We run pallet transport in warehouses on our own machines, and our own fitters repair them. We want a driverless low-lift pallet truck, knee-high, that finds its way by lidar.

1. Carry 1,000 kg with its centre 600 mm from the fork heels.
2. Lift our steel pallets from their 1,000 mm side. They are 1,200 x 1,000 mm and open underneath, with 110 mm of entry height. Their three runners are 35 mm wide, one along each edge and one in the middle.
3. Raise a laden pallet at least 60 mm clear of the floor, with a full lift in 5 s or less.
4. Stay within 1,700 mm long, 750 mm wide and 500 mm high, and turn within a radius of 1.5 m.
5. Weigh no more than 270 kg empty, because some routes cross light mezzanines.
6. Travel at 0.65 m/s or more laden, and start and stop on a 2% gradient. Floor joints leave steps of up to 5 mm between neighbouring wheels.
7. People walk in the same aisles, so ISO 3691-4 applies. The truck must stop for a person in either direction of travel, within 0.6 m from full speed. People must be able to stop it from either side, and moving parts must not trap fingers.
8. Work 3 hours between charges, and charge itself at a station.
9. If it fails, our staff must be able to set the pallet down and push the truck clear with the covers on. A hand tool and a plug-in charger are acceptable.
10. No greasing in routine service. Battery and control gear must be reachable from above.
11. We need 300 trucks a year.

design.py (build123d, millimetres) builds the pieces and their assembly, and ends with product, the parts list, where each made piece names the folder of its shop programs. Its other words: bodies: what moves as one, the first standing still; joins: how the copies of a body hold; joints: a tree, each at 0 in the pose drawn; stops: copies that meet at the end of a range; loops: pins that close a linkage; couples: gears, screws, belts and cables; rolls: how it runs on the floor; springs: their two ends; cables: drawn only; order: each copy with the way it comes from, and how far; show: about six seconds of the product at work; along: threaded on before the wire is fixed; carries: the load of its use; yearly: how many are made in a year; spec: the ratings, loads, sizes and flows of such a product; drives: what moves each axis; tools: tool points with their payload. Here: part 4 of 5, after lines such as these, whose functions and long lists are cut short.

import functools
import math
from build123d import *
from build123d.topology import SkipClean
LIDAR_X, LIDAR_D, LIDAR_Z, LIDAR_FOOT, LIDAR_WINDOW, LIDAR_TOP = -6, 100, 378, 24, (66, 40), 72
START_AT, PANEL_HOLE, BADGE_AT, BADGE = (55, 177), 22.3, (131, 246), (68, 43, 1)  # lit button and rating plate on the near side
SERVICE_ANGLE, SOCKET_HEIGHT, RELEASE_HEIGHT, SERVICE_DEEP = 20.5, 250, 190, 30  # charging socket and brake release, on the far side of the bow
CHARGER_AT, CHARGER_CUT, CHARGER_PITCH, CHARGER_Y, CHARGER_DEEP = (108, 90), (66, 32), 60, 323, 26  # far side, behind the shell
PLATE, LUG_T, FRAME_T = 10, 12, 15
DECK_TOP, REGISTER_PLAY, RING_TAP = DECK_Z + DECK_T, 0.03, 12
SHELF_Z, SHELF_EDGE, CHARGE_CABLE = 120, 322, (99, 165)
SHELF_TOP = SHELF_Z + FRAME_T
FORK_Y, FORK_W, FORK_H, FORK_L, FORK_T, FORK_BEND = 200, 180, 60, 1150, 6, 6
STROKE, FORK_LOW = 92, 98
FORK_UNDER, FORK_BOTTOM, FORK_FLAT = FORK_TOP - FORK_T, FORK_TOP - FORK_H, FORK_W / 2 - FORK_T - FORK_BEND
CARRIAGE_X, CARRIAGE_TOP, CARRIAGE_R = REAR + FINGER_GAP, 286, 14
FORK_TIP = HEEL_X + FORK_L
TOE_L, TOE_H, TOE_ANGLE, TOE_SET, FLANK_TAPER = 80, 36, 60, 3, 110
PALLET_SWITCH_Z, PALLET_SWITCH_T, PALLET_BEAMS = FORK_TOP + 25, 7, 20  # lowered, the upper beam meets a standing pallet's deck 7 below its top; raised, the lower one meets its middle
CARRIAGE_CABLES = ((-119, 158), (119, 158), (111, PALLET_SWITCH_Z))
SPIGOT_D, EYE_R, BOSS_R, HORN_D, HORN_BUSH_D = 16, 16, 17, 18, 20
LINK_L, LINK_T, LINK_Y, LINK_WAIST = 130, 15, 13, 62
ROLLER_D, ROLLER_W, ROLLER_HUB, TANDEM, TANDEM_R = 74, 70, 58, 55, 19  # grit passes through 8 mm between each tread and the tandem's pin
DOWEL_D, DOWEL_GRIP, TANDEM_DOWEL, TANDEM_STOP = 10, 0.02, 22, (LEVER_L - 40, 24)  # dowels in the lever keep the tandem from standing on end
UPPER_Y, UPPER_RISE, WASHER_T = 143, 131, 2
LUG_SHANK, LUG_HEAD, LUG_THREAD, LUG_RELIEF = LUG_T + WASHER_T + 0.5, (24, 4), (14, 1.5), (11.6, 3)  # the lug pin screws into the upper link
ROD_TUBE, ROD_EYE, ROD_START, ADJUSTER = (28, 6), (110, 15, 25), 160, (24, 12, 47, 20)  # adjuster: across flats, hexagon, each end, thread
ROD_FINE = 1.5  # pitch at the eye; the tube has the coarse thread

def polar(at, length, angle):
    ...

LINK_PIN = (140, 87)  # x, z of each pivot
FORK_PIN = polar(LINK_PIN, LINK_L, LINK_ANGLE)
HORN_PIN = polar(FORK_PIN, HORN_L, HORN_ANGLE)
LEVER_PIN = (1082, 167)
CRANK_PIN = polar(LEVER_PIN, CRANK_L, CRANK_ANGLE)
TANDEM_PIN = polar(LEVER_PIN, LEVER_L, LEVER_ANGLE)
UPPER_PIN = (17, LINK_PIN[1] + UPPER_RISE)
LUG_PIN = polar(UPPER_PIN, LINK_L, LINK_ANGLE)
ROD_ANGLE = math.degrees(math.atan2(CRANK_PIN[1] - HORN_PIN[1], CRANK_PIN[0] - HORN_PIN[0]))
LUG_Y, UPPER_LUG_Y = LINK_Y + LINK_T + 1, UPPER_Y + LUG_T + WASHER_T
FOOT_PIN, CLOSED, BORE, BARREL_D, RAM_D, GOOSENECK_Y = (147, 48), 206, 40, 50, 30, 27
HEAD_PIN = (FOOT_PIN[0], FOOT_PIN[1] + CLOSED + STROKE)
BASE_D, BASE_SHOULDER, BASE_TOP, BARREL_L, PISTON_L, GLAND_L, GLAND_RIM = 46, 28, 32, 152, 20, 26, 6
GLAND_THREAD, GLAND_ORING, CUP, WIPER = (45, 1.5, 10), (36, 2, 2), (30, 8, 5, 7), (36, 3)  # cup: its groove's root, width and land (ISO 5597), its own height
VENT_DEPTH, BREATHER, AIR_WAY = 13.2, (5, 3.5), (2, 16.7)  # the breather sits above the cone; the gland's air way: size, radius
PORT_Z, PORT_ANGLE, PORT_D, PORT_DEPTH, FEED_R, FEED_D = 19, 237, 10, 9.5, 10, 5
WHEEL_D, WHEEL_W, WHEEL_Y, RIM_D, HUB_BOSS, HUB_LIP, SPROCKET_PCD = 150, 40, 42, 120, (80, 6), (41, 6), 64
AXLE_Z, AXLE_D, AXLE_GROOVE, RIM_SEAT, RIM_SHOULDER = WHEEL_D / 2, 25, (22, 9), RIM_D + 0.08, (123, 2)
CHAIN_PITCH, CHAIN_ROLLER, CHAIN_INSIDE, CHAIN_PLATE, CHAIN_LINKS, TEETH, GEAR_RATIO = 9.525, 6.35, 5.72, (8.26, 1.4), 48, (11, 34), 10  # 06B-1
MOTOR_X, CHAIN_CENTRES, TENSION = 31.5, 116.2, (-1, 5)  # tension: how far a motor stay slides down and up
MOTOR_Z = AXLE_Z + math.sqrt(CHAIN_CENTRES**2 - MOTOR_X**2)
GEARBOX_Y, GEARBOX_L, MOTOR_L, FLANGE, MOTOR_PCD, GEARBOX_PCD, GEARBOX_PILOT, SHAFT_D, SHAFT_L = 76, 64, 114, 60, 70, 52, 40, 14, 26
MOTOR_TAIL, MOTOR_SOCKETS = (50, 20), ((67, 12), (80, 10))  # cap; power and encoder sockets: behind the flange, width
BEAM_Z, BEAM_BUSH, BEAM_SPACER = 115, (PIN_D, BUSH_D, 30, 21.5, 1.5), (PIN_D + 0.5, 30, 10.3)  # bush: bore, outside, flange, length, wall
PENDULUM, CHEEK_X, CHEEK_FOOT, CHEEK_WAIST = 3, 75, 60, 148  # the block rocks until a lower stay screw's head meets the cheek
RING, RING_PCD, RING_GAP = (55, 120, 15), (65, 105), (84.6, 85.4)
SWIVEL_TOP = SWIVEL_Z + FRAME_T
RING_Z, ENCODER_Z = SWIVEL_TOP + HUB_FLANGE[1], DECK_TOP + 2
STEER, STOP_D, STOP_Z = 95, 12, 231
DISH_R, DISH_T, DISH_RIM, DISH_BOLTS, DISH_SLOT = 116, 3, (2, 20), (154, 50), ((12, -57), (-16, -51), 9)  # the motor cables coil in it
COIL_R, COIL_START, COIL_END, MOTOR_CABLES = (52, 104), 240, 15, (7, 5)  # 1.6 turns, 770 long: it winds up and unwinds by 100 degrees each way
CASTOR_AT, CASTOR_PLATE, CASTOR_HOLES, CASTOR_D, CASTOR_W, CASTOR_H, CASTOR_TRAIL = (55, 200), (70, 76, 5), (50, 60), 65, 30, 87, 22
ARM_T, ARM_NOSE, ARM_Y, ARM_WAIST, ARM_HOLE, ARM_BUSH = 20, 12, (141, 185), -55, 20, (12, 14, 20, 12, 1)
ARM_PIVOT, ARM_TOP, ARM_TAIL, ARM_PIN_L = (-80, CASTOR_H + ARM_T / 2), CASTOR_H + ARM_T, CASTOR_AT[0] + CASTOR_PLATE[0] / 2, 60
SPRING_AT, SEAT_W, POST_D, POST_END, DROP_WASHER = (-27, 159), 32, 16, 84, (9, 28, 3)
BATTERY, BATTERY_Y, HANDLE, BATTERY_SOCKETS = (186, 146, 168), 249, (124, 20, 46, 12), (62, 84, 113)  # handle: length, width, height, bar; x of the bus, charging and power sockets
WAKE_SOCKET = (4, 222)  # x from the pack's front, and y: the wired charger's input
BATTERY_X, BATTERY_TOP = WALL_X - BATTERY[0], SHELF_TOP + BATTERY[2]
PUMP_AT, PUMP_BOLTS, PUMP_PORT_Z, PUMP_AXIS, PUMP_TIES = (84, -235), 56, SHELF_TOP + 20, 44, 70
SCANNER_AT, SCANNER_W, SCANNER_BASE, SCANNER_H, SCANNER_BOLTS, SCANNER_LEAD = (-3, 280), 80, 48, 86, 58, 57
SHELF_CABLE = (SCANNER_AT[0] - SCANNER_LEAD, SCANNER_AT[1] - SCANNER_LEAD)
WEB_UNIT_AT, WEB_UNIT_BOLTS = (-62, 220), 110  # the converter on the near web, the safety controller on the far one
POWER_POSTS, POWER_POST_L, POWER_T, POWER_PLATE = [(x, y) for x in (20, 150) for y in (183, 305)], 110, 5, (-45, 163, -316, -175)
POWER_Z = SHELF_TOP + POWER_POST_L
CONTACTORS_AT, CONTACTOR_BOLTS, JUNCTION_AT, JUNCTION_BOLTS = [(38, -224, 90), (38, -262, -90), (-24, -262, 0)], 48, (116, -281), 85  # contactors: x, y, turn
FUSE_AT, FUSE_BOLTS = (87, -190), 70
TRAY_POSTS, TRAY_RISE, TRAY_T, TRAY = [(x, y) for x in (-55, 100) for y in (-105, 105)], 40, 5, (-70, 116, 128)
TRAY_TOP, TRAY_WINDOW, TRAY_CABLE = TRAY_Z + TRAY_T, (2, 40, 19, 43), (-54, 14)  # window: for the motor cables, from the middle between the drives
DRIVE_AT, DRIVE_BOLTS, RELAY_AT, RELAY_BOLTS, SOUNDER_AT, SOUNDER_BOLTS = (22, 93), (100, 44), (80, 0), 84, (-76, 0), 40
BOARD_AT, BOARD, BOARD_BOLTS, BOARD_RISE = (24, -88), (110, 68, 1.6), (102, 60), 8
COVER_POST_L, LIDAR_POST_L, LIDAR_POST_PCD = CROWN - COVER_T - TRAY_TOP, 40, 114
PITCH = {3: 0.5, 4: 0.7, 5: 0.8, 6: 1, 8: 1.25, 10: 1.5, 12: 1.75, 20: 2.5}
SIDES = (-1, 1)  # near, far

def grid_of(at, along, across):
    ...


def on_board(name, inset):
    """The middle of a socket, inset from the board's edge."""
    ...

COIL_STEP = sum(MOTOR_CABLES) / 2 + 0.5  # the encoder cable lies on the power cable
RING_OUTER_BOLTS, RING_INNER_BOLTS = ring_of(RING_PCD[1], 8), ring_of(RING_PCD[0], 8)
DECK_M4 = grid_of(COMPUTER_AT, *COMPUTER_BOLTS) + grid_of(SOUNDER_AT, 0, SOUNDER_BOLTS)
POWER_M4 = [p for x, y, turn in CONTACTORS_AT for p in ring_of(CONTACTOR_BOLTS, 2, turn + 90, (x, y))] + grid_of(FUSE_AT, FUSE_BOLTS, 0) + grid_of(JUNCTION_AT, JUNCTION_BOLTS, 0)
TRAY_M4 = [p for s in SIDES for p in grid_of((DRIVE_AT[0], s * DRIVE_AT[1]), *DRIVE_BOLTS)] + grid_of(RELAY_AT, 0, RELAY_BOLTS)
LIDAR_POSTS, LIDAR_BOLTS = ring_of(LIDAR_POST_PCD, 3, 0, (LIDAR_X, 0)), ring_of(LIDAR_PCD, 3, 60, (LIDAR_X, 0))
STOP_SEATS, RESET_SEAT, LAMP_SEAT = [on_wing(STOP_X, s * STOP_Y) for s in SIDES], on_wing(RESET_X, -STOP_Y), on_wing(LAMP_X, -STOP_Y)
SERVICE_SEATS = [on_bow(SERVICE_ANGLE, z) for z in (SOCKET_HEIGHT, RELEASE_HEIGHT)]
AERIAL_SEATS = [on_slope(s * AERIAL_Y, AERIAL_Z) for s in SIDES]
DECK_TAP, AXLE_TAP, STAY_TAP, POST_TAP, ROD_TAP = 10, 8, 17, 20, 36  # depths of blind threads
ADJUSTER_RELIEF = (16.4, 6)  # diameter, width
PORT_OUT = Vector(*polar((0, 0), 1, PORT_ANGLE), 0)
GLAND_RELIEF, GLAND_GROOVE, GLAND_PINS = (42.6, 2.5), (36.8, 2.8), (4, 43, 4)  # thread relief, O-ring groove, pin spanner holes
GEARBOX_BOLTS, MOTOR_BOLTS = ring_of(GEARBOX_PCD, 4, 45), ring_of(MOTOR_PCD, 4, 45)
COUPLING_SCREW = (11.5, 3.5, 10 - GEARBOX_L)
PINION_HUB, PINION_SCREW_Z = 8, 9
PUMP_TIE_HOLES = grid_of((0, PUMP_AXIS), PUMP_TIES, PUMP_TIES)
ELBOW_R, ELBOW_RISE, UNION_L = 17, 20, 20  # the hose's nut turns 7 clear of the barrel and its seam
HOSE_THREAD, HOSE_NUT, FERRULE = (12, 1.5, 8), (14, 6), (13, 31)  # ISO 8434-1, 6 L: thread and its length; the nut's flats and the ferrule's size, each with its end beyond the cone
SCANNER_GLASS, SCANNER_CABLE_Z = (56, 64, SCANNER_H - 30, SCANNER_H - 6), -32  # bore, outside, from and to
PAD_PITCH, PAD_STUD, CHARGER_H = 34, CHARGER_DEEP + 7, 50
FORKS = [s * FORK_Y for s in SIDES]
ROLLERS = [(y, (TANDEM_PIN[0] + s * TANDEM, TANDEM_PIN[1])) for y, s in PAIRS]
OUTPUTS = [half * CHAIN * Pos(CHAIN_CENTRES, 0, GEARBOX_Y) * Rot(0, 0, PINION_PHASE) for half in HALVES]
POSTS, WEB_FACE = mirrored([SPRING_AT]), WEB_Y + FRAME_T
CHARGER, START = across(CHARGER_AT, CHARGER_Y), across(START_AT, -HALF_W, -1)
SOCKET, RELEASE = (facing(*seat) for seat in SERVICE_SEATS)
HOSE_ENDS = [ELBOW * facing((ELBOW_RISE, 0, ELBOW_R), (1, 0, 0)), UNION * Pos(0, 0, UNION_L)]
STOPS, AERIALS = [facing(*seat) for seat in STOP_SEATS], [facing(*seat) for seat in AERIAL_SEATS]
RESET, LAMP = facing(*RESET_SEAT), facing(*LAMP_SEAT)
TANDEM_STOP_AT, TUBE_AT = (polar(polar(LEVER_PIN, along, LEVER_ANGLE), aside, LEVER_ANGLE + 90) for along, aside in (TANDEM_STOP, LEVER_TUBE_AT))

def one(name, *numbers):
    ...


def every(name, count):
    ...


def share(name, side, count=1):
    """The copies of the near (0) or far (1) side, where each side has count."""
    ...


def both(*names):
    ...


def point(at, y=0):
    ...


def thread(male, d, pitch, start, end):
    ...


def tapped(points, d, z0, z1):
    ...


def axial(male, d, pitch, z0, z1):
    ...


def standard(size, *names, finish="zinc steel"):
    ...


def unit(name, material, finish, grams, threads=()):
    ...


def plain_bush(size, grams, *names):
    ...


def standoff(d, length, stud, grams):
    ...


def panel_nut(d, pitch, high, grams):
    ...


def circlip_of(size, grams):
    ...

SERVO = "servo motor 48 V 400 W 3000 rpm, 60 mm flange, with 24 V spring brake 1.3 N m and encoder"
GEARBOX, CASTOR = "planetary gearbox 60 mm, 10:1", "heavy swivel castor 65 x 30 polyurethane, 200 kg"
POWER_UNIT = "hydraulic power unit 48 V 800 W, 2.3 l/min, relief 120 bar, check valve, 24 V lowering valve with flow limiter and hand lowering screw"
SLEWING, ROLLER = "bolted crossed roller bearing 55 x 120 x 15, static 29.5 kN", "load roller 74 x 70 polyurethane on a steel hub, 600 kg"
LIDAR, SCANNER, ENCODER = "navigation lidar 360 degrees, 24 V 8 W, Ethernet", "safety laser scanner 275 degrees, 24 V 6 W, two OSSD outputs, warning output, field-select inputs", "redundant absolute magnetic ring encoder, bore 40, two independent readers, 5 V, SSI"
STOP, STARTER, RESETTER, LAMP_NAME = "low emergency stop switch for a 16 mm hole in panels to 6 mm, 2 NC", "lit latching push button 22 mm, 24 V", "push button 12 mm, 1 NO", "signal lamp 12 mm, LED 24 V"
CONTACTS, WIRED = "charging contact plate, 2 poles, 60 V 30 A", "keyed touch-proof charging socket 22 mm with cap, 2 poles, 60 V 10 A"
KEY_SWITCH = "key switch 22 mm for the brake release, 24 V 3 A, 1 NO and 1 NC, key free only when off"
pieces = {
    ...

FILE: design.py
    **standard("ISO4035 M20", "Coarse lock nut"),
    **standard("BEARING 6204", "Roller bearing inner", "Roller bearing outer", "Wheel bearing inner", "Wheel bearing outer", finish="steel"),
    **plain_bush("20 x 23 x 10", 8, "Tandem bush"),
    **plain_bush("20 x 23 x 12", 9, "Upper bush", "Lever bush"),
    **plain_bush("20 x 23 x 15", 11, "Link bush"),
    **plain_bush("20 x 23 x 20", 15, "Ram bush", "Foot bush"),
    **plain_bush("20 x 23 x 25", 19, "Head bush"),
    **plain_bush("18 x 20 x 25", 11, "Eye bush"),
    **{name: circlip_of("20 x 1.2, groove 19 x 1.3", 1.3) for name in ("Link circlip", "Upper circlip", "Lever circlip", "Cylinder circlip", "Beam circlip", "Wheel circlip")},
    **{name: unit("shim ring DIN 988 20 x 28 x 2", "steel", "steel", 4.7) for name in ("Link shim", "Lever shim", "Cylinder shim", "Beam shim")},
    "Bow screw": unit("flanged button screw ISO 7380-2 M5 x 10", "steel", "blackened steel", 3, axial(True, 5, PITCH[5], 0, -10)),
    "Back screw": unit("flanged button screw ISO 7380-2 M6 x 12", "steel", "blackened steel", 4.5, axial(True, 6, PITCH[6], 0, -12)),
    "Arm pin": unit("shoulder screw 12 x 60, M10, ISO 7379, 12.9", "alloy steel 12.9", "blackened steel", 76, axial(True, 10, PITCH[10], -3, -16)),
    "Arm bush": unit("flanged composite bush 12 x 14 x 12, flange 20", "mild steel strip with sintered bronze and PTFE lining", "bronze", 4.7),
    "Beam bush": unit("flanged composite bush 20 x 23 x 21.5, flange 30", "mild steel strip with sintered bronze and PTFE lining", "bronze", 20),
    "Thrust washer": unit("bronze thrust washer 20 x 32 x 2", "bronze", "bronze", 8),
    "Roller shim": unit("shim ring DIN 988 20 x 28 x 1", "steel", "steel", 2.4),
    "Drop washer": unit("extra large washer ISO 7094 M8", "steel", "zinc steel", 13),
    "Key": unit("parallel key DIN 6885 A 5 x 5 x 14", "steel", "steel", 2.5),
    "Gland O-ring": unit("O-ring 36.8 x 2 NBR", "rubber NBR", "black rubber", 0.5),
    "Piston cup": unit("piston U-cup seal 40 x 30 x 7 NBR", "rubber NBR", "black rubber", 4),
    "Rod wiper": unit("rod wiper seal 30 x 36 x 3 NBR", "rubber NBR", "black rubber", 1.5),
    "Breather": unit("sintered breather filter M5", "brass", "brass", 2, axial(True, BREATHER[0], PITCH[5], 0, -BREATHER[1])),
    "Cable bush": unit("flanged plain bush 12 x 14 x 12, flange 20, plastic", "PA6", "dark grey plastic", 0.9),  # they line the cable holes
    **{name: unit("flanged plain bush 16 x 18 x 12, flange 24, plastic", "PA6", "dark grey plastic", 1.2) for name in ("Tray bush", "Deck bush")},
    "Roller hub": unit(ROLLER, "steel", "steel", 640),
    "Roller tread": unit(ROLLER, "polyurethane", "#8c1424 plastic", 140),
    "Drive tyre": unit("press-on polyurethane tyre 150 x 40, steel band with bore 120 H7", "polyurethane", "#8c1424 plastic", 620),
    "Pinion": unit("sprocket 06B-1, 11 teeth, bore 14, keyway 5", "steel", "steel", 50, [thread(False, 4, 0.7, (-11.8, 0, PINION_SCREW_Z), (-7, 0, PINION_SCREW_Z))]),
    "Chain": unit("lube-free roller chain 06B-1 with sintered bushes, simplex, 48 pitches", "steel", "grey steel", 187),
    "Slewing outer ring": unit(SLEWING, "bearing steel", "steel", 631),
    "Slewing inner ring": unit(SLEWING, "bearing steel", "steel", 369, tapped(RING_INNER_BOLTS, 5, 0, RING[2])),
    "Servo motor": unit(SERVO, "aluminium", "black paint", 1350),
    "Servo rotor": unit(SERVO, "steel", "steel", 350),
    "Gearbox case": unit(GEARBOX, "steel", "aluminium", 720, tapped(GEARBOX_BOLTS, 5, 0, -12) + tapped(MOTOR_BOLTS, 4, -GEARBOX_L, 12 - GEARBOX_L)),
    "Gearbox input": unit(GEARBOX, "steel", "steel", 90, [thread(False, 4, 0.7, *[(COUPLING_SCREW[0], y, COUPLING_SCREW[2]) for y in (-0.5, -10)])]),
    "Gearbox output": unit(GEARBOX, "steel", "steel", 180),
    "Castor plate": unit(CASTOR, "steel", "zinc steel", 300),
    "Castor fork": unit(CASTOR, "steel", "zinc steel", 190),
    "Castor wheel": unit(CASTOR, "polyurethane", "#8c1424 plastic", 350),
    "Pump block": unit(POWER_UNIT, "aluminium", "aluminium", 1700, tapped(grid_of((0, 0), 0, PUMP_BOLTS), 8, 0, 14) + [thread(False, PORT_D, 1, (0, 42, PUMP_PORT_Z - SHELF_TOP), (0, 30, PUMP_PORT_Z - SHELF_TOP))] + [thread(False, 6, 1, (-20, *at), (20, *at)) for at in PUMP_TIE_HOLES]),
    "Pump motor": unit(POWER_UNIT, "steel", "black paint", 3300),
    "Oil tank": unit(POWER_UNIT, "HDPE", "white plastic", 400),
    "Hose elbow": unit("long hydraulic elbow M10 x 1 taper to M12 x 1.5 cone, 6 L", "steel", "zinc steel", 38, axial(True, PORT_D, 1, 0, -7) + [thread(True, *HOSE_THREAD[:2], (ELBOW_RISE, 0, ELBOW_R), (ELBOW_RISE - HOSE_THREAD[2] - 2, 0, ELBOW_R))]),
    "Hose union": unit("hydraulic union M10 x 1 with captive seal to M12 x 1.5 cone, 6 L", "steel", "zinc steel", 22, axial(True, PORT_D, 1, 0, -8) + axial(True, *HOSE_THREAD[:2], UNION_L, UNION_L - HOSE_THREAD[2] - 2)),
    "Hose end": unit("swaged end of a DN5 hose, 200 bar, with swivel nut M12 x 1.5 and sealing cone, 6 L", "steel", "zinc steel", 30, axial(False, *HOSE_THREAD[:2], 0, -HOSE_THREAD[2])),
    "Battery": unit("lithium battery 48 V 35 Ah with handle, 63 A fuse, BMS protection on CAN, thermistor, a commanded charge relay fused at 40 A, and a wired charging input fused at 10 A that wakes the BMS", "steel", "#2b5fa8 paint", 10500),
    "Battery plug": unit("battery plug, keyed, 2 poles, 50 A", "PC", "grey plastic", 45),
    "Contactor": unit("DC contactor 48 V 80 A with mirror contact, coil 24 V 3 W", "PBT-GF30", "black plastic", 200),
    "Main fuse": unit("slow fuse 50 A 80 V in its bolt-down holder, with a 5 A control fuse", "PBT-GF30", "#b03020 plastic", 90),
    "Junction block": unit("fused distribution block, 2 poles, 100 A 80 V, ways of 20, 20 and 30 A", "PA6", "grey plastic", 150),
    "Converter": unit("DC-DC converter 48 V to 24 V 5 A, fused", "aluminium", "aluminium", 260),
    "Computer": unit("navigation computer 24 V 15 W, Ethernet, Wi-Fi, CANopen", "aluminium", "dark grey paint", 420),
    "Servo drive": unit("servo drive 48 V 12 A, 30 A peak, inrush limiter, CANopen, regenerative stop ramp on a safe stop 1 input, safe torque off, brake output with its own supply and release inputs, encoder repeat", "aluminium", "#2a3a58 paint", 330),
    "Safety relay": unit("safety relay 24 V, two channels, monitored reset, contactor feedback, two instant safe contacts and three off-delayed by 1.5 s", "PA6", "yellow plastic", 190),
    "Safety controller": unit("safety controller 24 V 5 W, safe stop 1 and safely limited speed, two OSSD pairs, two wheel encoder and two SSI angle inputs, field-select outputs, eight safe outputs 2 A, CANopen", "PA6", "yellow plastic", 300),
    "Sounder": unit("sounder 24 V 0.5 W", "ABS", "black plastic", 20),
    "Encoder ring": unit(ENCODER, "steel", "blackened steel", 384, [thread(False, 4, 0.7, (-28, 0, 14), (-20, 0, 14))]),
    "Encoder reader": unit(ENCODER, "zinc", "zinc", 32),
    "Lidar": unit(LIDAR, "aluminium", "#1c1620 paint", 520, tapped([(x - LIDAR_X, y) for x, y in LIDAR_BOLTS], 4, 0, 10)),
    "Lidar window": unit(LIDAR, "PC", "#4a0c20 plastic", 30),
    "Scanner": unit(SCANNER, "aluminium", "black paint", 560),
    "Scanner window": unit(SCANNER, "PC", "#2a0c14 plastic", 18),
    "Tip sensor": unit("photoelectric sensor M12 x 1, 24 V", "brass", "nickel", 25, axial(True, 12, 1, 0, -42)),
    "Lift switch": unit("inductive proximity sensor M12 x 1, 24 V, 4 mm", "brass", "nickel", 25, axial(True, 12, 1, 0, -42)),
    "Sensor nut": panel_nut(12, 1, 4, 4.5),
    "Pallet switch": unit("flat photoelectric pallet sensor 24 V, two beams, one output", "PBT-GF30", "black plastic", 18),
    "Charging block": unit(CONTACTS, "PA6", "black plastic", 105),
    "Charging pad": unit(CONTACTS, "copper", "copper", 16, axial(True, 5, 0.8, 12 - PAD_STUD, -PAD_STUD)),
    "Start button": unit(STARTER, "PA6", "black plastic", 30, axial(True, 22, 1.5, 0, -14)),
    "Start lens": unit(STARTER, "PC", "#c4d25a plastic", 2),
    **{name: panel_nut(22, 1.5, 3, 6) for name in ("Start nut", "Service nut")},
    "Charging socket": unit(WIRED, "PA6", "black plastic", 22, axial(True, 22, 1.5, 0, -14)),
    "Socket cap": unit(WIRED, "PA6", "black plastic", 3),
    "Release switch": unit(KEY_SWITCH, "PA6", "black plastic", 30, axial(True, 22, 1.5, 0, -14)),
    "Release barrel": unit(KEY_SWITCH, "brass", "nickel", 8),
    "Stop button": unit(STOP, "PA6", "black plastic", 14, axial(True, 16, 1, 0, -14)),
    "Stop head": unit(STOP, "PA6", "#a01c14 plastic", 7),
    "Stop nut": panel_nut(16, 1, 2.5, 2.3),
    "Reset button": unit(RESETTER, "PA6", "black plastic", 6, axial(True, 12, 0.75, 0, -14)),
    "Reset cap": unit(RESETTER, "PA6", "black plastic", 1),
    "Status lamp": unit(LAMP_NAME, "brass", "nickel", 8, axial(True, 12, 0.75, 0, -14)),
    "Status lens": unit(LAMP_NAME, "PC", "#5aa83c plastic", 1),
    "Panel nut": panel_nut(12, 0.75, 2, 1),
    "Aerial": unit("Wi-Fi aerial 2.4 and 5 GHz, hinged, on a bulkhead socket", "ABS", "white plastic", 12, axial(True, 6, 1, 0, -12)),
    "Power post": standoff(6, POWER_POST_L, 10, 72),
    "Tray post": standoff(5, TRAY_RISE, 8, 16),
    "Cover post": standoff(5, COVER_POST_L, 10, 25),
    "Lidar post": standoff(4, LIDAR_POST_L, 6, 16),
    "Board post": standoff(3, BOARD_RISE, 6, 1.5),
    "Pallet": {**unit("welded steel pallet 1200 x 1000", "steel", "#e4e0d2 paint", 26000), "prop": True},
}
ADJUSTER_ENDS = ADJUSTER[1] / 2 + ADJUSTER_RELIEF[1], ADJUSTER[1] / 2 + ADJUSTER[2]
ROD_D = ADJUSTER[3]
pieces["Rod adjuster"]["threads"] = axial(True, ROD_D, ROD_FINE, *(-z for z in ADJUSTER_ENDS)) + axial(True, ROD_D, PITCH[ROD_D], *ADJUSTER_ENDS)
pieces["Rod eye"]["threads"] = [thread(False, ROD_D, ROD_FINE, (ROD_EYE[0], 0, ROD_EYE[2] / 2), (ROD_EYE[0] - ROD_TAP, 0, ROD_EYE[2] / 2))]
pieces["Rod tube"]["threads"] = [thread(False, ROD_D, PITCH[ROD_D], (0, 0, 0), (ROD_TAP, 0, 0))]
pieces["Lug pin"]["threads"] = axial(True, *LUG_THREAD, -LUG_RELIEF[1], -LUG_T)
pieces["Upper link"]["threads"] = [thread(False, *LUG_THREAD, (LINK_L, 0, 0), (LINK_L, 0, LUG_T))]
pieces["Gland"]["threads"] = axial(True, *GLAND_THREAD[:2], -GLAND_RELIEF[1], 1 - GLAND_THREAD[2])
pieces["Cylinder barrel"]["threads"] = axial(False, *GLAND_THREAD[:2], BARREL_L, BARREL_L - GLAND_THREAD[2])

X, Y, Z, BACK, NEAR, BELOW = [1, 0, 0], [0, 1, 0], [0, 0, 1], [-1, 0, 0], [0, -1, 0], [0, 0, -1]
NAMES = ("near", "far")
DOWEL_ARM = Vector(*TANDEM_STOP_AT) - Vector(*TANDEM_PIN)
TANDEM_REACH = math.degrees(math.asin((TANDEM_R - EYE_R) / TANDEM) + math.acos((TANDEM_R + DOWEL_D / 2) / DOWEL_ARM.length))  # from about level, until a plate's edge meets the dowel
TANDEM_SWING = {"range": [round(s * TANDEM_REACH + math.degrees(math.atan2(DOWEL_ARM.X, DOWEL_ARM.Y)), 1) for s in SIDES]}


def arm_reach(x, z, face):
    """How far a castor arm turns until its top (1) or underside (-1) meets the point x, z."""
    run, rise = x - ARM_PIVOT[0], z - ARM_PIVOT[1]
    return round(math.degrees(math.asin(face * ARM_T / 2 / math.hypot(run, rise)) - math.atan2(rise, run)), 2)


ARM_LAND = math.sqrt((ARM_TAIL - ARM_PIVOT[0]) ** 2 + (ARM_T / 2) ** 2 - (SHELF_Z - ARM_PIVOT[1]) ** 2) + ARM_PIVOT[0]  # where its tail meets the shelf
ARM_SWING = {"range": [arm_reach(ARM_LAND, SHELF_Z, 1), arm_reach(SPRING_AT[0] + DROP_WASHER[1] / 2, POST_END, -1)]}  # the castor rises 10 mm and drops 6
bodies = {
    "chassis": [],
    "forks": one("Carriage") + both("Fork", "Toe", "Heel", "Gooseneck", "Upper lug", "Lever shaft", "Tip sensor", "Sensor nut", "Switch screw") + [c for n in ("Fork stiffener", "Heel gusset", "Heel lug", "Lever spacer", "Shaft set screw") for c in every(n, 4)]
    + [c for n in ("Link pin", "Link shim", "Link circlip", "Upper bush") for c in one(n, 3, 4)] + one("Head pin") + one("Cylinder shim", 2) + one("Cylinder circlip", 2) + one("Pallet switch") + one("Cable bush", 3, 4, 5)
    + one("Pallet"),  # the pallet rides with the forks
    "barrel": one("Cylinder base") + one("Cylinder barrel") + one("Gland") + one("Gland O-ring") + one("Rod wiper") + one("Breather") + both("Foot bush") + one("Hose elbow") + one("Hose end"),
    "ram": one("Ram") + one("Piston cup") + one("Ram bush"),
    "carrier": [f"{name}-1" for name in ("Slewing inner ring", "Swivel plate", "Steering hub", "Cable dish", "Encoder ring", "Encoder dowel", "Encoder set screw", "Beam", "Beam shim", "Beam circlip")] + both("Cheek", "Beam spacer") + every("Swivel screw", 8) + every("Dish screw", 4),
    "axle": one("Axle block") + one("Drive axle") + one("Axle set screw") + both("Beam bush", "Wheel circlip", "Motor stay", "Motor plate", "Gearbox case", "Servo motor", "Chain", "Chain guard", "Wheel spacer")
    + every("Wheel bearing inner", 4) + every("Guard screw", 4) + [c for n in ("Stay washer", "Stay screw", "Gearbox screw", "Servo screw") for c in every(n, 8)],
}
joints = [
    {"name": "cylinder foot", "type": "hinge", "on": "chassis", "moves": "barrel", "at": point(FOOT_PIN), "axis": Y},
    {"name": "lift", "type": "slide", "on": "barrel", "moves": "ram", "at": point((FOOT_PIN[0], FOOT_PIN[1] + CLOSED - EYE_R)), "axis": Z, "range": [-STROKE, 0]},  # the high switch stops the pump early enough for its run-down; the piston meets the gland 1 mm above the top
    {"name": "cylinder head", "type": "hinge", "on": "ram", "moves": "forks", "at": point(HEAD_PIN), "axis": Y},
    {"name": "swivel", "type": "hinge", "on": "chassis", "moves": "carrier", "at": [0, 0, RING_Z + RING[2] / 2], "axis": Z, "range": [-STEER, STEER]},  # no motor of its own: the two wheels turn it
    {"name": "pendulum", "type": "hinge", "on": "carrier", "moves": "axle", "at": [0, 0, BEAM_Z], "axis": X, "range": [-PENDULUM, PENDULUM]},
]
loops, couples, drives, wheels = [], [], [], []
# Bought bushes and the wiper are sold oversize for their seats, and are drawn as pressed in
# Every screw, set screw and standoff goes in with medium threadlocker, as do the gland, the lug pins and the rods' lock nuts.
joins = [["Rear wall-1", c, "weld"] for c in one("Deck") + both("Web", "Shelf", "Skirt rail", "Cylinder rib") + every("Link lug", 4)]  # MAG fillets
joins += [["Carriage-1", c, "weld"] for c in both("Fork", "Heel", "Gooseneck", "Upper lug") + every("Heel lug", 4) + every("Heel gusset", 4)]
joins += [["Cylinder base-1", "Cylinder barrel-1", "weld"]]  # a MAG root and cap fill the barrel's bevel, and lap 3 mm onto the base
joins += [["Ram bush-1", "Ram-1", "press"], ["Rod wiper-1", "Gland-1", "press"], ["Encoder dowel-1", "Steering hub-1", "press"], ["Rating plate-1", "Shell-1", "glue"]]
joins += [["Battery plug-1", "Battery-1", "press"]]
joins += [[bush, plate, "press"] for bush, plate in zip(one("Tray bush") + both("Deck bush") + every("Cable bush", 6), one("Tray") + 2 * one("Deck") + both("Shelf") + 3 * one("Carriage") + one("Shelf", 2))]
joins += [["Pallet-1", c, "rests"] for c in both("Fork")]

for k, (s, side, y) in enumerate(zip(SIDES, NAMES, FORKS)):
    n = k + 1
    bodies |= {
        f"{side} lower link": share("Lower link", k, 2) + share("Link block", k) + share("Link bush", k, 4) + share("Horn pin", k),
        f"{side} upper link": share("Upper link", k) + share("Upper bush", k) + share("Lug pin", k) + one("Thrust washer", 3 * n),
        f"{side} rod": [f"{name}-{n}" for name in ("Rod eye", "Eye bush", "Rod adjuster", "Fine lock nut", "Coarse lock nut", "Rod tube", "Rod head")] + share("Head bush", k, 2),
        f"{side} lever": share("Lever arm", k, 2) + share("Lever tube", k) + share("Lever bush", k, 2) + share("Tandem dowel", k, 2) + [f"{name}-{n}" for name in ("Crank pin", "Lever pin", "Lever shim", "Lever circlip")],
        f"{side} tandem": share("Tandem plate", k, 2) + share("Tandem bush", k, 2) + share("Roller axle", k, 2) + share("Roller spacer", k, 2) + share("Roller shim", k, 4) + share("Roller bearing inner", k, 4),
        f"{side} wheel": [f"{name}-{n}" for name in ("Wheel hub", "Drive tyre", "Hub spacer", "Wheel sprocket")] + share("Wheel bearing outer", k, 2) + share("Sprocket screw", k, 6),
        f"{side} pinion": [f"{name}-{n}" for name in ("Gearbox output", "Key", "Pinion", "Pinion set screw")],
        f"{side} rotor": share("Servo rotor", k) + share("Gearbox input", k) + share("Coupling screw", k),
        f"{side} castor arm": share("Castor arm", k) + share("Arm bush", k, 2) + share("Castor plate", k) + share("Castor screw", k, 4),
        f"{side} castor": share("Castor fork", k),
        f"{side} castor wheel": share("Castor wheel", k),
    }
    hinges = [
        ("lower link", "chassis", point(LINK_PIN, y), Y), ("upper link", "chassis", point(UPPER_PIN, s * (UPPER_Y + LUG_T / 2)), Y), ("rod", f"{side} lower link", point(HORN_PIN, y), Y),
        ("lever", "forks", point(LEVER_PIN, y), Y), ("tandem", f"{side} lever", point(TANDEM_PIN, y), Y), ("wheel", "axle", [0, s * (WHEEL_Y + WHEEL_W / 2), AXLE_Z], Y),
        ("pinion", "axle", [s * MOTOR_X, s * GEARBOX_Y, MOTOR_Z], Y), ("rotor", "axle", [s * MOTOR_X, s * (GEARBOX_Y - GEARBOX_L), MOTOR_Z], Y),
        ("castor arm", "chassis", point(ARM_PIVOT, s * sum(ARM_Y) / 2), Y), ("castor", f"{side} castor arm", [CASTOR_AT[0], s * CASTOR_AT[1], CASTOR_H - 15], Z),
        ("castor wheel", f"{side} castor", [CASTOR_AT[0] + CASTOR_TRAIL, s * CASTOR_AT[1], CASTOR_D / 2], Y),
    ]
    for j, which in enumerate(("front", "rear")):
        roller = 2 * k + j
        bodies[f"{side} {which} roller"] = share("Roller hub", roller) + share("Roller tread", roller) + share("Roller bearing outer", roller, 2)
        hinges.append((f"{which} roller", f"{side} tandem", point(ROLLERS[roller][1], y), Y))
        wheels.append([f"{side} {which} roller", f"Roller tread-{roller + 1}"])
        joins += [[f"Roller axle-{roller + 1}", c, "press"] for c in share("Tandem plate", k, 2)]
        joins += [[f"Roller hub-{roller + 1}", c, "press"] for c in share("Roller bearing outer", roller, 2)]
        m = roller + 1
        joins += [[f"Fork-{n}", f"{name}-{m}", "weld"] for name in ("Fork stiffener", "Heel lug", "Heel gusset")] + [[f"Shelf-{n}", f"Link lug-{m}", "weld"], [f"Lever tube-{n}", f"Lever arm-{m}", "weld"], [f"Link block-{n}", f"Lower link-{m}", "weld"]]
        joins += [[f"{a}-{m}", f"{b}-{i}", "press"] for a, b, i in (("Lower link", "Link bush", 2 * m - 1), ("Lower link", "Link bush", 2 * m), ("Lever arm", "Lever bush", m), ("Lever arm", "Tandem dowel", m), ("Tandem plate", "Tandem bush", m), ("Head bush", "Rod head", n), ("Arm bush", "Castor arm", n), ("Wheel bearing outer", "Wheel hub", n))]
        joins += [[f"Lower link-{m}", f"Horn pin-{n}", "glue"], [f"Lever arm-{m}", f"Crank pin-{n}", "glue"]]
    joints += [{"name": f"{side} {name}", "type": "hinge", "on": on, "moves": f"{side} {name}", "at": at, "axis": axis, **{"tandem": TANDEM_SWING, "castor arm": ARM_SWING}.get(name, {})} for name, on, at, axis in hinges]
    loops += [
        {"between": [f"{side} lower link", "forks"], "at": point(FORK_PIN, y), "axis": Y},
        {"between": [f"{side} upper link", "forks"], "at": point(LUG_PIN, s * (UPPER_LUG_Y + LUG_T / 2)), "axis": Y},
        {"between": [f"{side} rod", f"{side} lever"], "at": point(CRANK_PIN, y), "axis": Y},
    ]
    couples += [
        {"follows": f"{side} pinion", "drive": f"{side} wheel", "between": [f"Pinion-{n}", f"Wheel sprocket-{n}"], "belt": f"Chain-{n}"},
        {"follows": f"{side} rotor", "drive": f"{side} pinion", "ratio": GEAR_RATIO, "between": [f"Gearbox input-{n}", f"Gearbox output-{n}"], "unit": True},
    ]
    drives.append({"joint": f"{side} wheel", "by": [f"Servo motor-{n}", f"Servo rotor-{n}"], "rated": 35, "peak": 70, "speed": 580, "brake": True})  # 1.27 N m x 30.9 x 0.9; 0.76 m/s
    wheels += [[f"{side} wheel", f"Drive tyre-{n}"], [f"{side} castor wheel", f"Castor wheel-{n}"]]
    joins += [[f"{a}-{n}", f"{b}-{i}", "weld"] for a, b, i in (("Web", "Deck", 1), ("Web", "Shelf", n), ("Web", "Skirt rail", n), ("Cylinder rib", "Deck", 1), ("Fork", "Toe", n), ("Fork", "Heel", n), ("Rod tube", "Rod head", n), ("Motor stay", "Motor plate", n))]
    joins += [[f"{a}-{n}", f"{b}-{i}", "weld"] for a, b, i in (("Castor lug", "Shelf", n), ("Spring seat", "Web", n), ("Cheek", "Swivel plate", 1), ("Shell tab", "Shell", 1))]
    joins += [[f"{a}-{n}", f"{b}-{i}", "press"] for a, b, i in (("Upper link", "Upper bush", n), ("Upper lug", "Upper bush", n + 2), ("Rod eye", "Eye bush", n), ("Foot bush", "Cylinder base", 1), ("Beam bush", "Axle block", 1), ("Drive tyre", "Wheel hub", n))]
    joins += [[f"Gearbox input-{n}", f"Servo rotor-{n}", "clamp"]]
drives.append({"joint": "lift", "by": ["Cylinder barrel-1", "Ram-1"], "rated": 12500, "peak": 15000, "speed": 30, "brake": True})  # bore 40 at 100 and 120 bar; the check valve holds it


def put(copies, way=None, travel=60, **more):
    return {"put": copies, **({"from": [round(v, 4) + 0 for v in way], "travel": travel} if way else {}), **more}


def group(name, *steps):
    return {"group": name, "steps": list(steps)}


def way_of(place):
    return list(Plane(place).z_dir)


def outward(s):
    return [0, s, 0]


def bearing(name, number, way):
    return put(one(f"{name} bearing inner", number) + one(f"{name} bearing outer", number), way)


def clip_steps(name, way, *numbers):
    return [put(one(f"{name} {part}", *numbers), way, 12) for part in ("shim", "circlip")]


def fork_steps(k):
    n = k + 1
    return [group(f"fork {n}", put(one("Fork", n)), put(share("Heel lug", k, 2), BELOW, 80), put(share("Fork stiffener", k, 2) + one("Toe", n), BELOW, 80)), put([f"@fork {n}"], X), put(share("Heel gusset", k, 2), X), put(one("Heel", n), Z, 120)]


def linkage_steps(k):
    n, s = k + 1, SIDES[k]
    along = [math.cos(math.radians(ROD_ANGLE)), 0, math.sin(math.radians(ROD_ANGLE))]
    back = [-v for v in along]
    steps = []
    for m, way in ((2 * n - 1, NEAR), (2 * n, Y)):
        steps += [
            group(f"roller {m}", put(one("Roller hub", m) + one("Roller tread", m)), bearing("Roller", 2 * m - 1, NEAR), put(one("Roller spacer", m), Y, 80), bearing("Roller", 2 * m, Y), put(one("Roller axle", m), Y, 100), put(one("Roller shim", 2 * m - 1), NEAR), put(one("Roller shim", 2 * m), Y)),
            group(f"tandem plate {m}", put(one("Tandem plate", m)), put(one("Tandem bush", m), NEAR)),
        ]
    return steps + [
        group(f"tandem {n}", put([f"@tandem plate {2 * n - 1}"]), put([f"@roller {2 * n - 1}"], Y), put([f"@roller {2 * n}"], Y), put([f"@tandem plate {2 * n}"], Y)),
        group(f"link {n}", put(one("Link block", n)), put(one("Lower link", 2 * n - 1), NEAR), put(one("Lower link", 2 * n), Y), put(share("Link bush", 2 * k, 2), NEAR), put(share("Link bush", 2 * k + 1, 2), Y)),
        group(f"rod {n}", put(one("Rod tube", n)), put(one("Rod head", n), along), put(one("Head bush", 2 * n - 1), NEAR), put(one("Head bush", 2 * n), Y),
              group(f"adjuster {n}", put(one("Rod adjuster", n)), put(one("Coarse lock nut", n), along), put(one("Fine lock nut", n), back)), put([f"@adjuster {n}"], back),
              put(one("Rod eye", n), back), put(one("Eye bush", n), NEAR), put([f"@link {n}"], back), put(one("Horn pin", n), Y, 80)),
        group(f"linkage {n}", put(one("Lever tube", n)), put(one("Lever arm", 2 * n - 1), NEAR), put(one("Lever arm", 2 * n), Y), put(one("Lever bush", 2 * n - 1), NEAR), put(one("Lever bush", 2 * n), Y),
              put(one("Tandem dowel", 2 * n - 1), NEAR), put(one("Tandem dowel", 2 * n), Y),
              put([f"@tandem {n}"], BELOW, 150), put([f"@rod {n}"], BACK, 100), put(one("Lever pin", n) + one("Crank pin", n), outward(s), 140), *clip_steps("Lever", outward(-s), n)),
        put([f"@linkage {n}"], BELOW, 120), put(share("Lever spacer", k, 2), BELOW, 80), put(one("Lever shaft", n), outward(s), 180), put(share("Shaft set screw", k, 2), BELOW, 50),
        put(one("Link pin", n + 2), outward(s), 140), *clip_steps("Link", outward(-s), n + 2), put(one("Tip sensor", n), X), put(one("Sensor nut", n), BACK, 50),
    ]


def drive_steps(k):
    n, s = k + 1, SIDES[k]
    out, back = outward(s), outward(-s)
    return [
        group(f"wheel {n}", put(one("Wheel hub", n)), put(one("Drive tyre", n), out), bearing("Wheel", 2 * n - 1, out), put(one("Hub spacer", n) + one("Wheel spacer", n), out), bearing("Wheel", 2 * n, out), put(one("Wheel sprocket", n), out), put(share("Sprocket screw", k, 6), out)),
        put([f"@wheel {n}"], out), put(one("Wheel circlip", n), out, 20),
        group(f"gearbox {n}", put([f"Gearbox {part}-{n}" for part in ("case", "input", "output")]), put(one("Key", n), list(Plane(OUTPUTS[k]).x_dir), 30)),
        group(f"gearmotor {n}", put(one("Motor stay", n)), put(one("Motor plate", n), [-s, 0, 0]), put([f"@gearbox {n}"], back), put(share("Gearbox screw", k, 4), out),
              put(one("Servo motor", n) + one("Servo rotor", n), back), put(share("Servo screw", k, 4), back, 120), put(one("Coupling screw", n), Z, 50),
              put(one("Pinion", n), out), put(one("Pinion set screw", n), list(-Plane(OUTPUTS[k]).x_dir), 30)),
        put([f"@gearmotor {n}"], [s, 0, 0], 120), put(share("Stay washer", k, 4), [s, 0, 0]), put(share("Stay screw", k, 4), [s, 0, 0]), put(one("Chain", n), in_place="opened"),
        put(one("Chain guard", n), out, 30), put(share("Guard screw", k, 2), out, 30),
    ]


def castor_steps(k):
    n, s = k + 1, SIDES[k]
    return [
        put(one("Guide post", n), BELOW, 120), put(one("Post screw", n), Z), put(one("Spring", n), BELOW, 120),
        group(f"castor {n}", put(one("Castor arm", n)), put(one("Arm bush", 2 * n - 1), outward(-s), 30), put(one("Arm bush", 2 * n), outward(s), 30),
              put([f"Castor {part}-{n}" for part in ("plate", "fork", "wheel")], BELOW), put(share("Castor screw", k, 4), BELOW, 90)),
        put([f"@castor {n}"], path=[[0, 0, -30], [6, 0, 0], [0, 0, -70]]), put(one("Arm pin", n), outward(s), 100), put(one("Drop washer", n), BELOW), put(one("Drop screw", n), BELOW),  # the drop screw draws the spring to its length
    ]


def panel_steps(parts, nut, place):
    return [put(parts, way_of(place)), put(nut, [-v for v in way_of(place)], 35)]


order = [
    put(one("Rear wall")), put(both("Cylinder rib"), BACK), put(one("Deck"), BACK), put(one("Web", 1), NEAR), put(one("Web", 2), Y), put(every("Link lug", 4), BACK), put(both("Shelf"), BACK, 300),
    put(both("Castor lug", "Skirt rail"), BELOW), put(both("Spring seat"), Z, 160), put(one("Cable bush", 1, 2, 6), Z, 20), put(both("Deck bush"), BELOW, 20),
    put(one("Slewing outer ring") + one("Slewing inner ring"), BELOW, 260), put(every("Ring screw", 8), BELOW),
    group("swivel", put(one("Swivel plate")), put(both("Cheek"), BELOW), put(one("Steering hub"), Z), put(one("Encoder dowel"), Z, 30), put(one("Cable dish"), Z, 90), put(every("Dish screw", 4), Z)),
    put(["@swivel"], BELOW, 280), put(every("Swivel screw", 8), BELOW), put(one("Steering stop", 1), NEAR), put(one("Steering stop", 2), Y),
    put(one("Encoder ring"), Z), put(one("Encoder set screw"), BACK, 30), put(both("Encoder reader"), Z), put(every("Reader screw", 4), Z),
    group("cylinder", put(one("Cylinder base")), put(one("Cylinder barrel"), Z), put(one("Foot bush", 1), NEAR), put(one("Foot bush", 2), Y),
          group("ram", put(one("Ram")), put(one("Piston cup"), BELOW, 30), put(one("Ram bush"), Y)), put(["@ram"], Z, 80),
          group("gland", put(one("Gland")), put(one("Gland O-ring"), BELOW, 20), put(one("Rod wiper"), Z, 20)), put(["@gland"], Z, 180), put(one("Hose elbow"), list(PORT_OUT), 30), put(one("Hose end"), Z, 20), put(one("Breather"), X, 20)),  # the hose is made up on the bench
    put(["@cylinder"], path=[[0, 0, 20], [100, 0, 0]]), put(both("Foot spacer"), BELOW), put(one("Foot pin"), Y, 120), *clip_steps("Cylinder", NEAR, 1),
    put(both("Lift switch"), NEAR, 20), put(one("Sensor nut", 3, 4), NEAR, 35), put(one("Sensor nut", 5, 6), Y, 7),
    group("fork frame", put(one("Carriage")), put(both("Gooseneck", "Upper lug"), BACK), *fork_steps(0), *fork_steps(1), put(one("Upper bush", 3), NEAR, 30), put(one("Upper bush", 4), Y, 30), put(one("Cable bush", 3, 4, 5), BACK, 20),
          *linkage_steps(0), *linkage_steps(1), put(one("Pallet switch"), X), put(both("Switch screw"), X)),
    put(["@fork frame"], path=[[0, 0, -70], [150, 0, 0]]),
]
for k, s in enumerate(SIDES):
    n = k + 1
    order += [
        put(one("Link pin", n), outward(s), 140), *clip_steps("Link", outward(-s), n),
        group(f"upper link {n}", put(one("Upper link", n)), put(one("Upper bush", n), NEAR)), put([f"@upper link {n}"], Z, 160),
        put(one("Thrust washer", 3 * n - 2, 3 * n), Z, 120), put(one("Thrust washer", 3 * n - 1), Z, 120), put(one("Upper pin", n) + one("Lug pin", n), outward(s)),  # washers 1 or 1.5 thick take up what the welding leaves
        put(one("Upper circlip", n), outward(-s), 20),
    ]
order += [
    put(one("Head pin"), Y, 100), *clip_steps("Cylinder", NEAR, 2),
    group("drive module", put(one("Axle block")), put(one("Beam bush", 1), BACK), put(one("Beam bush", 2), X), put(one("Drive axle"), Y, 160), put(one("Axle set screw"), BELOW, 30), *drive_steps(0), *drive_steps(1),
          put(one("Beam spacer", 1), BACK, 20), put(one("Beam spacer", 2), X, 20)),
    put(["@drive module"], BELOW, 240), put(one("Beam"), BACK, 200), *clip_steps("Beam", X),
    put(one("Converter"), NEAR), put(one("Web screw", 1, 2), NEAR), put(one("Safety controller"), Y, 100), put(one("Web screw", 3, 4), Y, 100),
    group("power unit", put(one("Pump block") + one("Pump motor") + one("Oil tank")), put(one("Flange screw", 1, 2, 3, 4), BACK, 140), put(one("Flange screw", 5, 6, 7, 8), X, 80), put(one("Hose union"), Y)),
    put(["@power unit"], NEAR, 160), put(both("Pump screw"), BELOW), put(one("Hose end", 2), path=[[0, 60, 0], [0, 0, -170]]),
    *[put(share("Scanner", k) + share("Scanner window", k), path=[[0, 0, -20], [0, -6 * s, 0], [0, 0, -80]]) for k, s in enumerate(SIDES)], put(every("Scanner screw", 4), BELOW, 80),
    *castor_steps(0), *castor_steps(1),
    group("contacts", put(one("Charging block")), put(both("Charging pad"), Y), put(both("Terminal nut"), NEAR)), put(["@contacts"], path=[[0, 0, -15], [0, -10, 0], [0, 0, -85]]), put(both("Charger screw"), BELOW, 80),
    put(every("Power post", 4), Z, 220),
    group("switchgear", put(one("Power plate")), put(every("Contactor", 3) + one("Main fuse") + one("Junction block"), Z), put(every("Switchgear screw", len(POWER_M4)), Z)), put(["@switchgear"], Z, 120), put(every("Power plate screw", 4), Z),
    put(one("Computer") + one("Sounder") + every("Board post", 4) + every("Tray post", 4), Z), put(one("IO board"), Z), put(every("Deck screw", len(DECK_M4)) + every("Board screw", 4), Z),
    group("tray", put(one("Tray")), put(one("Tray bush"), Z, 20), put(both("Servo drive") + one("Safety relay") + every("Lidar post", 3), Z), put(every("Tray screw", len(TRAY_M4)), Z)), put(["@tray"], Z), put(every("Cover post", 4), Z),
    group("lidar", put(one("Lidar plate")), put(one("Lidar") + one("Lidar window"), Z), put(every("Lidar screw", 3), BELOW)), put(["@lidar"], Z), put(every("Lidar plate screw", 3), Z, 100),
    put(one("Battery"), Z, 220), put(one("Battery strap"), Z, 220), put(one("Strap screw", 1), Z), put(one("Strap screw", 2), BACK), put(one("Battery plug"), NEAR, 25),
    group("shell", put(one("Shell")), put(both("Shell tab"), X, 30), *panel_steps(one("Start button") + one("Start lens"), one("Start nut"), START),
          *panel_steps(one("Charging socket") + one("Socket cap"), one("Service nut", 1), SOCKET), *panel_steps(one("Release switch") + one("Release barrel"), one("Service nut", 2), RELEASE)),
    put(["@shell"], path=[[1, 0, 0], [0, 0, 440]]),
    put(every("Back screw", 6), X, 30), put(both("Bow screw"), Z, 30), put(one("Rating plate"), NEAR, 20),
    group("cover", put(one("Cover")), *[step for k in (0, 1) for step in panel_steps(share("Stop button", k) + share("Stop head", k), share("Stop nut", k), STOPS[k]) + panel_steps(share("Aerial", k), share("Aerial nut", k), AERIALS[k])],
          *panel_steps(one("Reset button") + one("Reset cap"), one("Panel nut", 1), RESET), *panel_steps(one("Status lamp") + one("Status lens"), one("Panel nut", 2), LAMP)),
    put(["@cover"], Z, 160), put(every("Cover screw", 4), Z),
    put(one("Pallet"), Z, 150),
]

BEND = 3.6  # a cable's bend radius, in diameters


def laid(body, d, *corners):
    """Points and directions of a run that is tied to one body, with its corners rounded."""
    corners = [Vector(c) for c in corners]
    ways = [(b - a).normalized() for a, b in zip(corners, corners[1:])]
    run = [(corners[0], ways[0])]
    for corner, before, after in zip(corners[1:], ways, ways[1:]):
        reach = BEND * d * math.tan(math.radians(before.get_angle(after) / 2))
        run += [(corner - before * reach, before), (corner + after * reach, after)]
    run.append((corners[-1], ways[-1]))
    kept = [step for step, following in zip(run[1:], run[2:]) if (following[0] - step[0]).length > 1 and (step[0] - corners[0]).length > 1]
    return [[body, [round(v, 2) for v in at], [round(v, 4) + 0 for v in way]] for at, way in run[:1] + kept + run[-1:]]


def cable(d, colour, *corners, first=()):
    return {"d": d, "finish": f"{colour} rubber", "through": [*first, *laid("chassis", d, *corners)]}


def pair(apart, *corners):
    """Two single cores side by side."""
    return [cable(1.6, colour, *[Vector(c) + Vector(apart) * s for c in corners]) for s, colour in zip(SIDES, ("red", "black"))]


def plug(name, lead):
    """The last corner before a socket of the board, and the end inside it."""
    return [(BOARD_AT[0] + x, BOARD_AT[1] + y, PLUG_Z) for x, y in (on_board(name, -lead), on_board(name, 5))]


def relay(lane, s):
    """Over the drives and down into a terminal of the safety relay."""
    x = RELAY_AT[0] + 6 * lane - 18
    return (x, s * 120, ROOF_Z), (x, s * 28, ROOF_Z), (x, s * 28, TRAY_TOP + 28)


def tail(seat, deep, lead):
    """The end of a part in the cover or the bow, and the first corner behind it."""
    return seat[0] - seat[1] * deep, seat[0] - seat[1] * (deep + lead)


def junction(x, row, z):
    """Up from a terminal of the junction block, in its outer (-1) or inner (1) row."""
    return (x, JUNCTION_AT[1] + 8 * row, GEAR_Z + 20), (x, JUNCTION_AT[1] + 8 * row, z)


def coil(k, z):
    x, y, turn = CONTACTORS_AT[k]
    at = polar((x, y), 12, turn)
    return (*at, GEAR_Z + 50), (*at, z)


def web_unit(x, y, z):
    """Down from z into a top terminal of the converter or the safety controller."""
    return (x, y, z), (x, y, WEB_UNIT_AT[1] + 50)


def scanner_cable(s, *corners):
    """Out of the scanner's corner and up through the shelf."""
    (x, y), z = SCANNER_AT, SHELF_Z + SCANNER_CABLE_Z
    return cable(4, "yellow", (x - SCANNER_W / 2, s * (y - SCANNER_W / 2), z), (SHELF_CABLE[0], s * SHELF_CABLE[1], z), *corners)


def motor_cable(s, layer):
    """The power (0) or encoder (1) cable: from its servo up into the dish, round the coil, and through deck and tray to the drive on that side."""
    d, z, step, turn = MOTOR_CABLES[layer], COIL_Z + layer * COIL_STEP, 45, 90 - 90 * s
    y, low, lead = GEARBOX_Y - GEARBOX_L - MOTOR_SOCKETS[layer][0], MOTOR_Z + FLANGE / 2 + 5.5, BEND * d
    last = COIL_END + math.degrees((BEND * MOTOR_CABLES[0]) / COIL_R[1]) - 360  # where the coil ends, and the cables turn up
    count = round((COIL_START - last) / step)
    sweep, run = math.radians(COIL_START - last), []
    for k in (*range(count - 3), count - 1):
        angle, r = turn + COIL_START + (last - COIL_START) * k / count, COIL_R[0] + (COIL_R[1] - COIL_R[0]) * k / count
        way = Vector(*polar((0, 0), r, angle - 90)) + Vector(*polar((0, 0), (COIL_R[1] - COIL_R[0]) / sweep, angle))
        run.append(["carrier" if k < count - 1 else "chassis", [round(v, 2) for v in (*polar((0, 0), r, angle), z)], [round(v, 4) + 0 for v in way.normalized()]])
    rise = polar(polar((0, 0), COIL_R[1], turn + COIL_END), layer * COIL_STEP, turn + COIL_END + 90)
    socket, top = DRIVE_AT[0] - s * (31, 12)[layer], TRAY_TOP + 17
    start = socket + s * (lead + 14 + 5 * (1 - layer))  # the top of the rise through the tray
    ends = [(*polar(rise, lead, turn + COIL_END + 90), z), (*rise, z), (*rise, UNDER_TRAY), (start + s * (10 + 10 * (1 - layer)), rise[1], UNDER_TRAY), (start, rise[1], top), (socket, rise[1], top), (socket, s * 57, top)]
    return cable(d, ("orange", "green")[layer], *ends, first=[["axle", [s * (MOTOR_X + 4), s * y, round(low, 2)], [-s, 0, 0]], *run])


def tip_cable(s):
    """Behind the toe, then between flank and stiffener to the carriage."""
    (y, z), high, low = CARRIAGE_CABLES[1], FORK_UNDER - TOE_H / 2, LEVER_PIN[1] - 17  # it dips under the lever's shaft
    return laid("forks", 4, (FORK_TIP - TOE_SET - 48, s * FORK_Y, high), (FORK_TIP - 65, s * FORK_Y, high), (FORK_TIP - 72, s * 140, high), (FORK_TIP - 100, s * y, high),
                (LEVER_PIN[0] + 100, s * y, high), (LEVER_PIN[0] + 20, s * y, low), (LEVER_PIN[0] - 20, s * y, low), (LEVER_PIN[0] - 100, s * y, z), (CARRIAGE_X + 2, s * y, z))


PLUG_Z, ROOF_Z, LINK_Z, GEAR_Z = DECK_TOP + BOARD_RISE + 5, 377, BATTERY_TOP + 11, POWER_Z + POWER_T  # levels of the harness
STUD_Z, SOCKET_Z, DRIVE_Z = GEAR_Z + 49, DECK_TOP + 22, TRAY_TOP + 16
PUMP_STUD_Z, PAD_Y, LOOP_X, TIP_LOOP_Z, PALLET_LOOP_Z = SHELF_TOP + 92, CHARGER_Y - PAD_STUD, 110, CARRIAGE_CABLES[0][1] - STROKE / 2, PALLET_SWITCH_Z - STROKE / 2
HOSE_FROM, HOSE_TO = ((end * Pos(0, 0, FERRULE[1])).position for end in HOSE_ENDS)
COIL_Z, UNDER_TRAY, STO_Z, PACK_Z = SWIVEL_TOP + DISH_T + MOTOR_CABLES[0] / 2 + 0.1, 317, TRAY_TOP + 12, BATTERY_TOP + 8
# Supply rails
#   48 V: battery, 35 Ah, 100 A peak, with its own 63 A fuse > plug > 50 A slow fuse > contactors 1 and 2 in series > fused junction block, on 10 mm2
#         junction block > 20 A > each servo drive (12 A, 30 A peak) on 2 x 4 mm2; > 30 A > contactor 3 > pump motor (25 A) on 6 mm2
#         charging pads > battery's charge relay and 40 A fuse, on 6 mm2; the pads are dead until the computer, docked, closes that relay over CAN
#         charging socket > battery's wired input and 10 A fuse, on 2 x 1.5 mm2; the charger's own voltage wakes a BMS that has cut off, without the computer or CAN
#   24 V: 5 A control fuse > converter, 5 A, on 1 mm2, enabled by the start button > IO board > computer, lidar, drives' logic, safety relay and controller, sensors
#   safe 24 V, 2 A each: delayed contact of the safety relay > outputs of the safety controller > each drive's torque-off input and brake supply;
#         its instant outputs > each drive's stop request and, back through the relay's cables, the IO board's rail for the lowering valve and contactor 3
#   brake release: 24 V > key switch, NO > through the safety controller's terminals to each drive's release input; its NC holds the torque off meanwhile
#   5 V, 0.5 A and 3.3 V, 0.2 A: regulators on the IO board, for its controller and the first reader's plain output; each reader's safe channel has its 5 V from its own input of the safety controller
# Outputs and inputs
#   each servo and its brake: motor and brake outputs of one drive, orange cable; its encoder: that drive's input, green cable; both coil in the cable dish
#   drives, computer, IO board, safety controller and the battery's BMS: CANopen, violet cables; lidar: computer's Ethernet, with 24 V in the same cable; aerials: computer's radio
#   every stop is a safe stop 1 (IEC 61800-5-2): pump and valve drop at once, and the motors brake at 0.8 m/s2 into the battery, holding the swivel's angle. The safety controller
#         watches the ramp, and cuts torque and brake supply at standstill, or at once if the ramp is left, or after 1.2 s. From 0.76 m/s that is 0.95 s and, with the response time, 0.47 m
#         in a field of 0.7 m; laden it takes 990 N, 37 N m a wheel, and empty 190 N of 385 N of grip. The brakes only hold; they are tested against motor torque each shift, and their stops from speed are counted
#   emergency stop: both stop buttons in series, two channels > safety relay, latched until the reset button; its instant contacts start the stop, its delayed ones open contactors 1 and 2,
#         whose mirror contacts it watches, and cut the safe 24 V
#   protective stop: each scanner's OSSD pair > its own inputs of the safety controller, which makes the stop and resets itself 2 s after the field is clear
#   the safety controller reads both drives' encoder repeats and both readers of the swivel's ring, on a cable each, and stops the truck if the two angles differ by 2 degrees; it picks the scanners' fields
#         by speed and angle, tells the computer of the warning fields, and holds the speed to 0.3 m/s forks first, and whenever the swivel is more than 20 degrees off straight
#   contactor 3, lowering valve, sounder, lamp: outputs of the IO board; tip sensors, pallet switch, lift switches, the first reader's plain output, relay's state: its inputs
#   a failed truck: the hand screw on the lowering valve sets the pallet down, the key lifts the brakes, and the empty truck is pushed clear; with a flat battery the wired charger feeds the key
# A cable may have several cores; its plugs, lugs and ties are not drawn
cables = [
    cable(6.5, "red", (109, 157, LINK_Z), (109, FUSE_AT[1], LINK_Z), (109, FUSE_AT[1], GEAR_Z + 32)),  # battery to fuse, tied to the tray's posts
    cable(6.5, "black", (116.5, 157, LINK_Z), (116.5, -195, LINK_Z), (104, -222, LINK_Z), *junction(104, 1, LINK_Z)[::-1]),  # battery's return
    cable(6.5, "red", (65, FUSE_AT[1], GEAR_Z + 32), (63, -195, GEAR_Z + 56), (51, -219.4, STUD_Z + 2)),  # fuse to contactor 1
    cable(6.5, "red", (27, -229, STUD_Z), (27, -257, STUD_Z)),  # contactor 1 to 2
    cable(6.5, "red", (53.8, -263.5, STUD_Z), *junction(85, 1, STUD_Z)[::-1]),  # contactor 2 to junction block
    cable(5, "red", *junction(85, -1, STUD_Z), (0, -289, STUD_Z), (-19.8, -275.8, STUD_Z)),  # to contactor 3
    cable(5, "red", (-23.7, -246, STUD_Z), (-22, -218, STUD_Z), (-22, -218, PUMP_STUD_Z)),  # pump motor
    cable(5, "black", *junction(96, -1, LINK_Z), (-10, -243, LINK_Z), (-38, -218, LINK_Z), (-38, -218, PUMP_STUD_Z)),  # its return
    cable(7, "black", *junction(120, -1, DRIVE_Z - 16), (42, -215, DRIVE_Z), (42, -129, DRIVE_Z)),  # near drive
    cable(7, "black", *junction(148, 1, LINK_Z), (161, -235, LINK_Z + 8), (155, -190, DRIVE_Z - 14), (112, -140, DRIVE_Z), (112, 156, DRIVE_Z), (2, 156, DRIVE_Z), (2, 129, DRIVE_Z)),  # far drive
    cable(2.5, "red", (75, -181.5, GEAR_Z + 26), (0, -181.5, 282), *web_unit(-58, -162, 282)),  # control fuse to converter
    cable(2.5, "black", (78, -286, GEAR_Z + 10), (1, -286, GEAR_Z + 10), (1, -205, GEAR_Z + 10), (-15, -186, 282), *web_unit(-70, -162, 282)),  # its return
    cable(3, "grey", (55, -294, START_AT[1]), (55, -282, START_AT[1]), (-56, -282, START_AT[1]), (-72, -240, 157), (-72, -158, 157), (-72, -158, WEB_UNIT_AT[1] - 50)),  # start button
    cable(4, "red", *web_unit(-45, -155, PLUG_Z)[::-1], *plug("supply", 22)),  # 24 V
    *[cable(4.5, colour, (CHARGER_AT[0] + s * PAD_PITCH / 2, PAD_Y, CHARGER_AT[1]), (CHARGER_AT[0] + s * PAD_PITCH / 2, 272, CHARGER_AT[1]), (x, 245, 100), (x, CHARGE_CABLE[1], 100), (x, CHARGE_CABLE[1], 200), (socket, CHARGE_CABLE[1], 260), (socket, CHARGE_CABLE[1], PACK_Z), (socket, 183, PACK_Z))
      for s, colour in zip(SIDES, ("red", "black")) for x, socket in [(CHARGE_CABLE[0] + 2.5 * s, BATTERY_SOCKETS[1] + 2.5 * s)]],  # charging pads
    cable(5, "black", *tail(SERVICE_SEATS[0], SERVICE_DEEP, 19), (BATTERY_X - 20, WAKE_SOCKET[1], PACK_Z), (BATTERY_X + WAKE_SOCKET[0], WAKE_SOCKET[1], PACK_Z)),  # charging socket
    cable(3, "yellow", *tail(SERVICE_SEATS[1], SERVICE_DEEP, 15), (-48, 224, RELEASE_HEIGHT), (-48, WEB_FACE + 68, RELEASE_HEIGHT)),  # brake release
    cable(5, "violet", (BATTERY_SOCKETS[0], 183, PACK_Z), (BATTERY_SOCKETS[0], 125, SOCKET_Z)),  # BMS
    *[motor_cable(s, layer) for layer in (0, 1) for s in SIDES],
    cable(5, "violet", (3, -129, DRIVE_Z), (3, -148, DRIVE_Z), *plug("drive", 26)),
    cable(5, "violet", (41, 129, DRIVE_Z), (41, 148, DRIVE_Z), (41, 148, SOCKET_Z), (41, 125, SOCKET_Z)),
    cable(5, "violet", (13, 67, SOCKET_Z), (13, 39, SOCKET_Z), (-37, 37, SOCKET_Z + 2), (-52, -20, PLUG_Z), *plug("computer", 22)),
    cable(5, "blue", (LIDAR_X, 0, LIDAR_Z - 8), (LIDAR_X, 0, 351), (*TRAY_CABLE, 351), (*TRAY_CABLE, SOCKET_Z), (-46, 48, SOCKET_Z), (-11, 48, SOCKET_Z), (-11, 67, SOCKET_Z)),  # lidar
    *[cable(2.8, "black", *tail(seat, 12, lead), (x, y, SOCKET_Z + 4), (-33, y, SOCKET_Z + 4)) for seat, lead, x, y in zip(AERIAL_SEATS, (12, 16), (-86, -70), (96, 86))],
    scanner_cable(-1, (SHELF_CABLE[0], -SHELF_CABLE[1], 295), (-66, -165, TRAY_TOP + 4), *web_unit(-66, 160, TRAY_TOP + 4)),
    scanner_cable(1, (*SHELF_CABLE, 200), (SHELF_CABLE[0], WEB_FACE + 68, 200)),
    cable(5, "yellow", (-27, -DRIVE_AT[1], STO_Z), (-66, -DRIVE_AT[1] + 6, STO_Z), *web_unit(-66, 172, STO_Z)),  # safety controller to the near drive
    cable(5, "yellow", (-27, DRIVE_AT[1], STO_Z), (-46, DRIVE_AT[1], STO_Z), *web_unit(-46, 170, STO_Z)),  # to the far drive
    cable(4, "yellow", *relay(0, 1)[:0:-1], (62, 140, ROOF_Z - 2), (-25, 140, ROOF_Z - 6), *web_unit(-48, 190, 352)),  # to the safety relay
    cable(4, "violet", (-11, 125, SOCKET_Z), (-11, 146, SOCKET_Z), *web_unit(-55, 155, SOCKET_Z)),  # to the computer
    cable(4, "grey", *plug("relay", 22)[::-1], (24, -144, ROOF_Z - 14), (52, -140, ROOF_Z - 10), *relay(1, -1)),
    cable(4, "yellow", *tail(STOP_SEATS[0], 32, 15), (20, -245, 326), (55, -205, ROOF_Z - 9), (72, -170, ROOF_Z - 3), *relay(2, -1)),  # stop buttons
    cable(4, "yellow", *tail(STOP_SEATS[1], 32, 15), (0, 245, 326), (10, 215, 345), (50, 195, ROOF_Z - 9), (72, 165, ROOF_Z - 3), *relay(2, 1)),
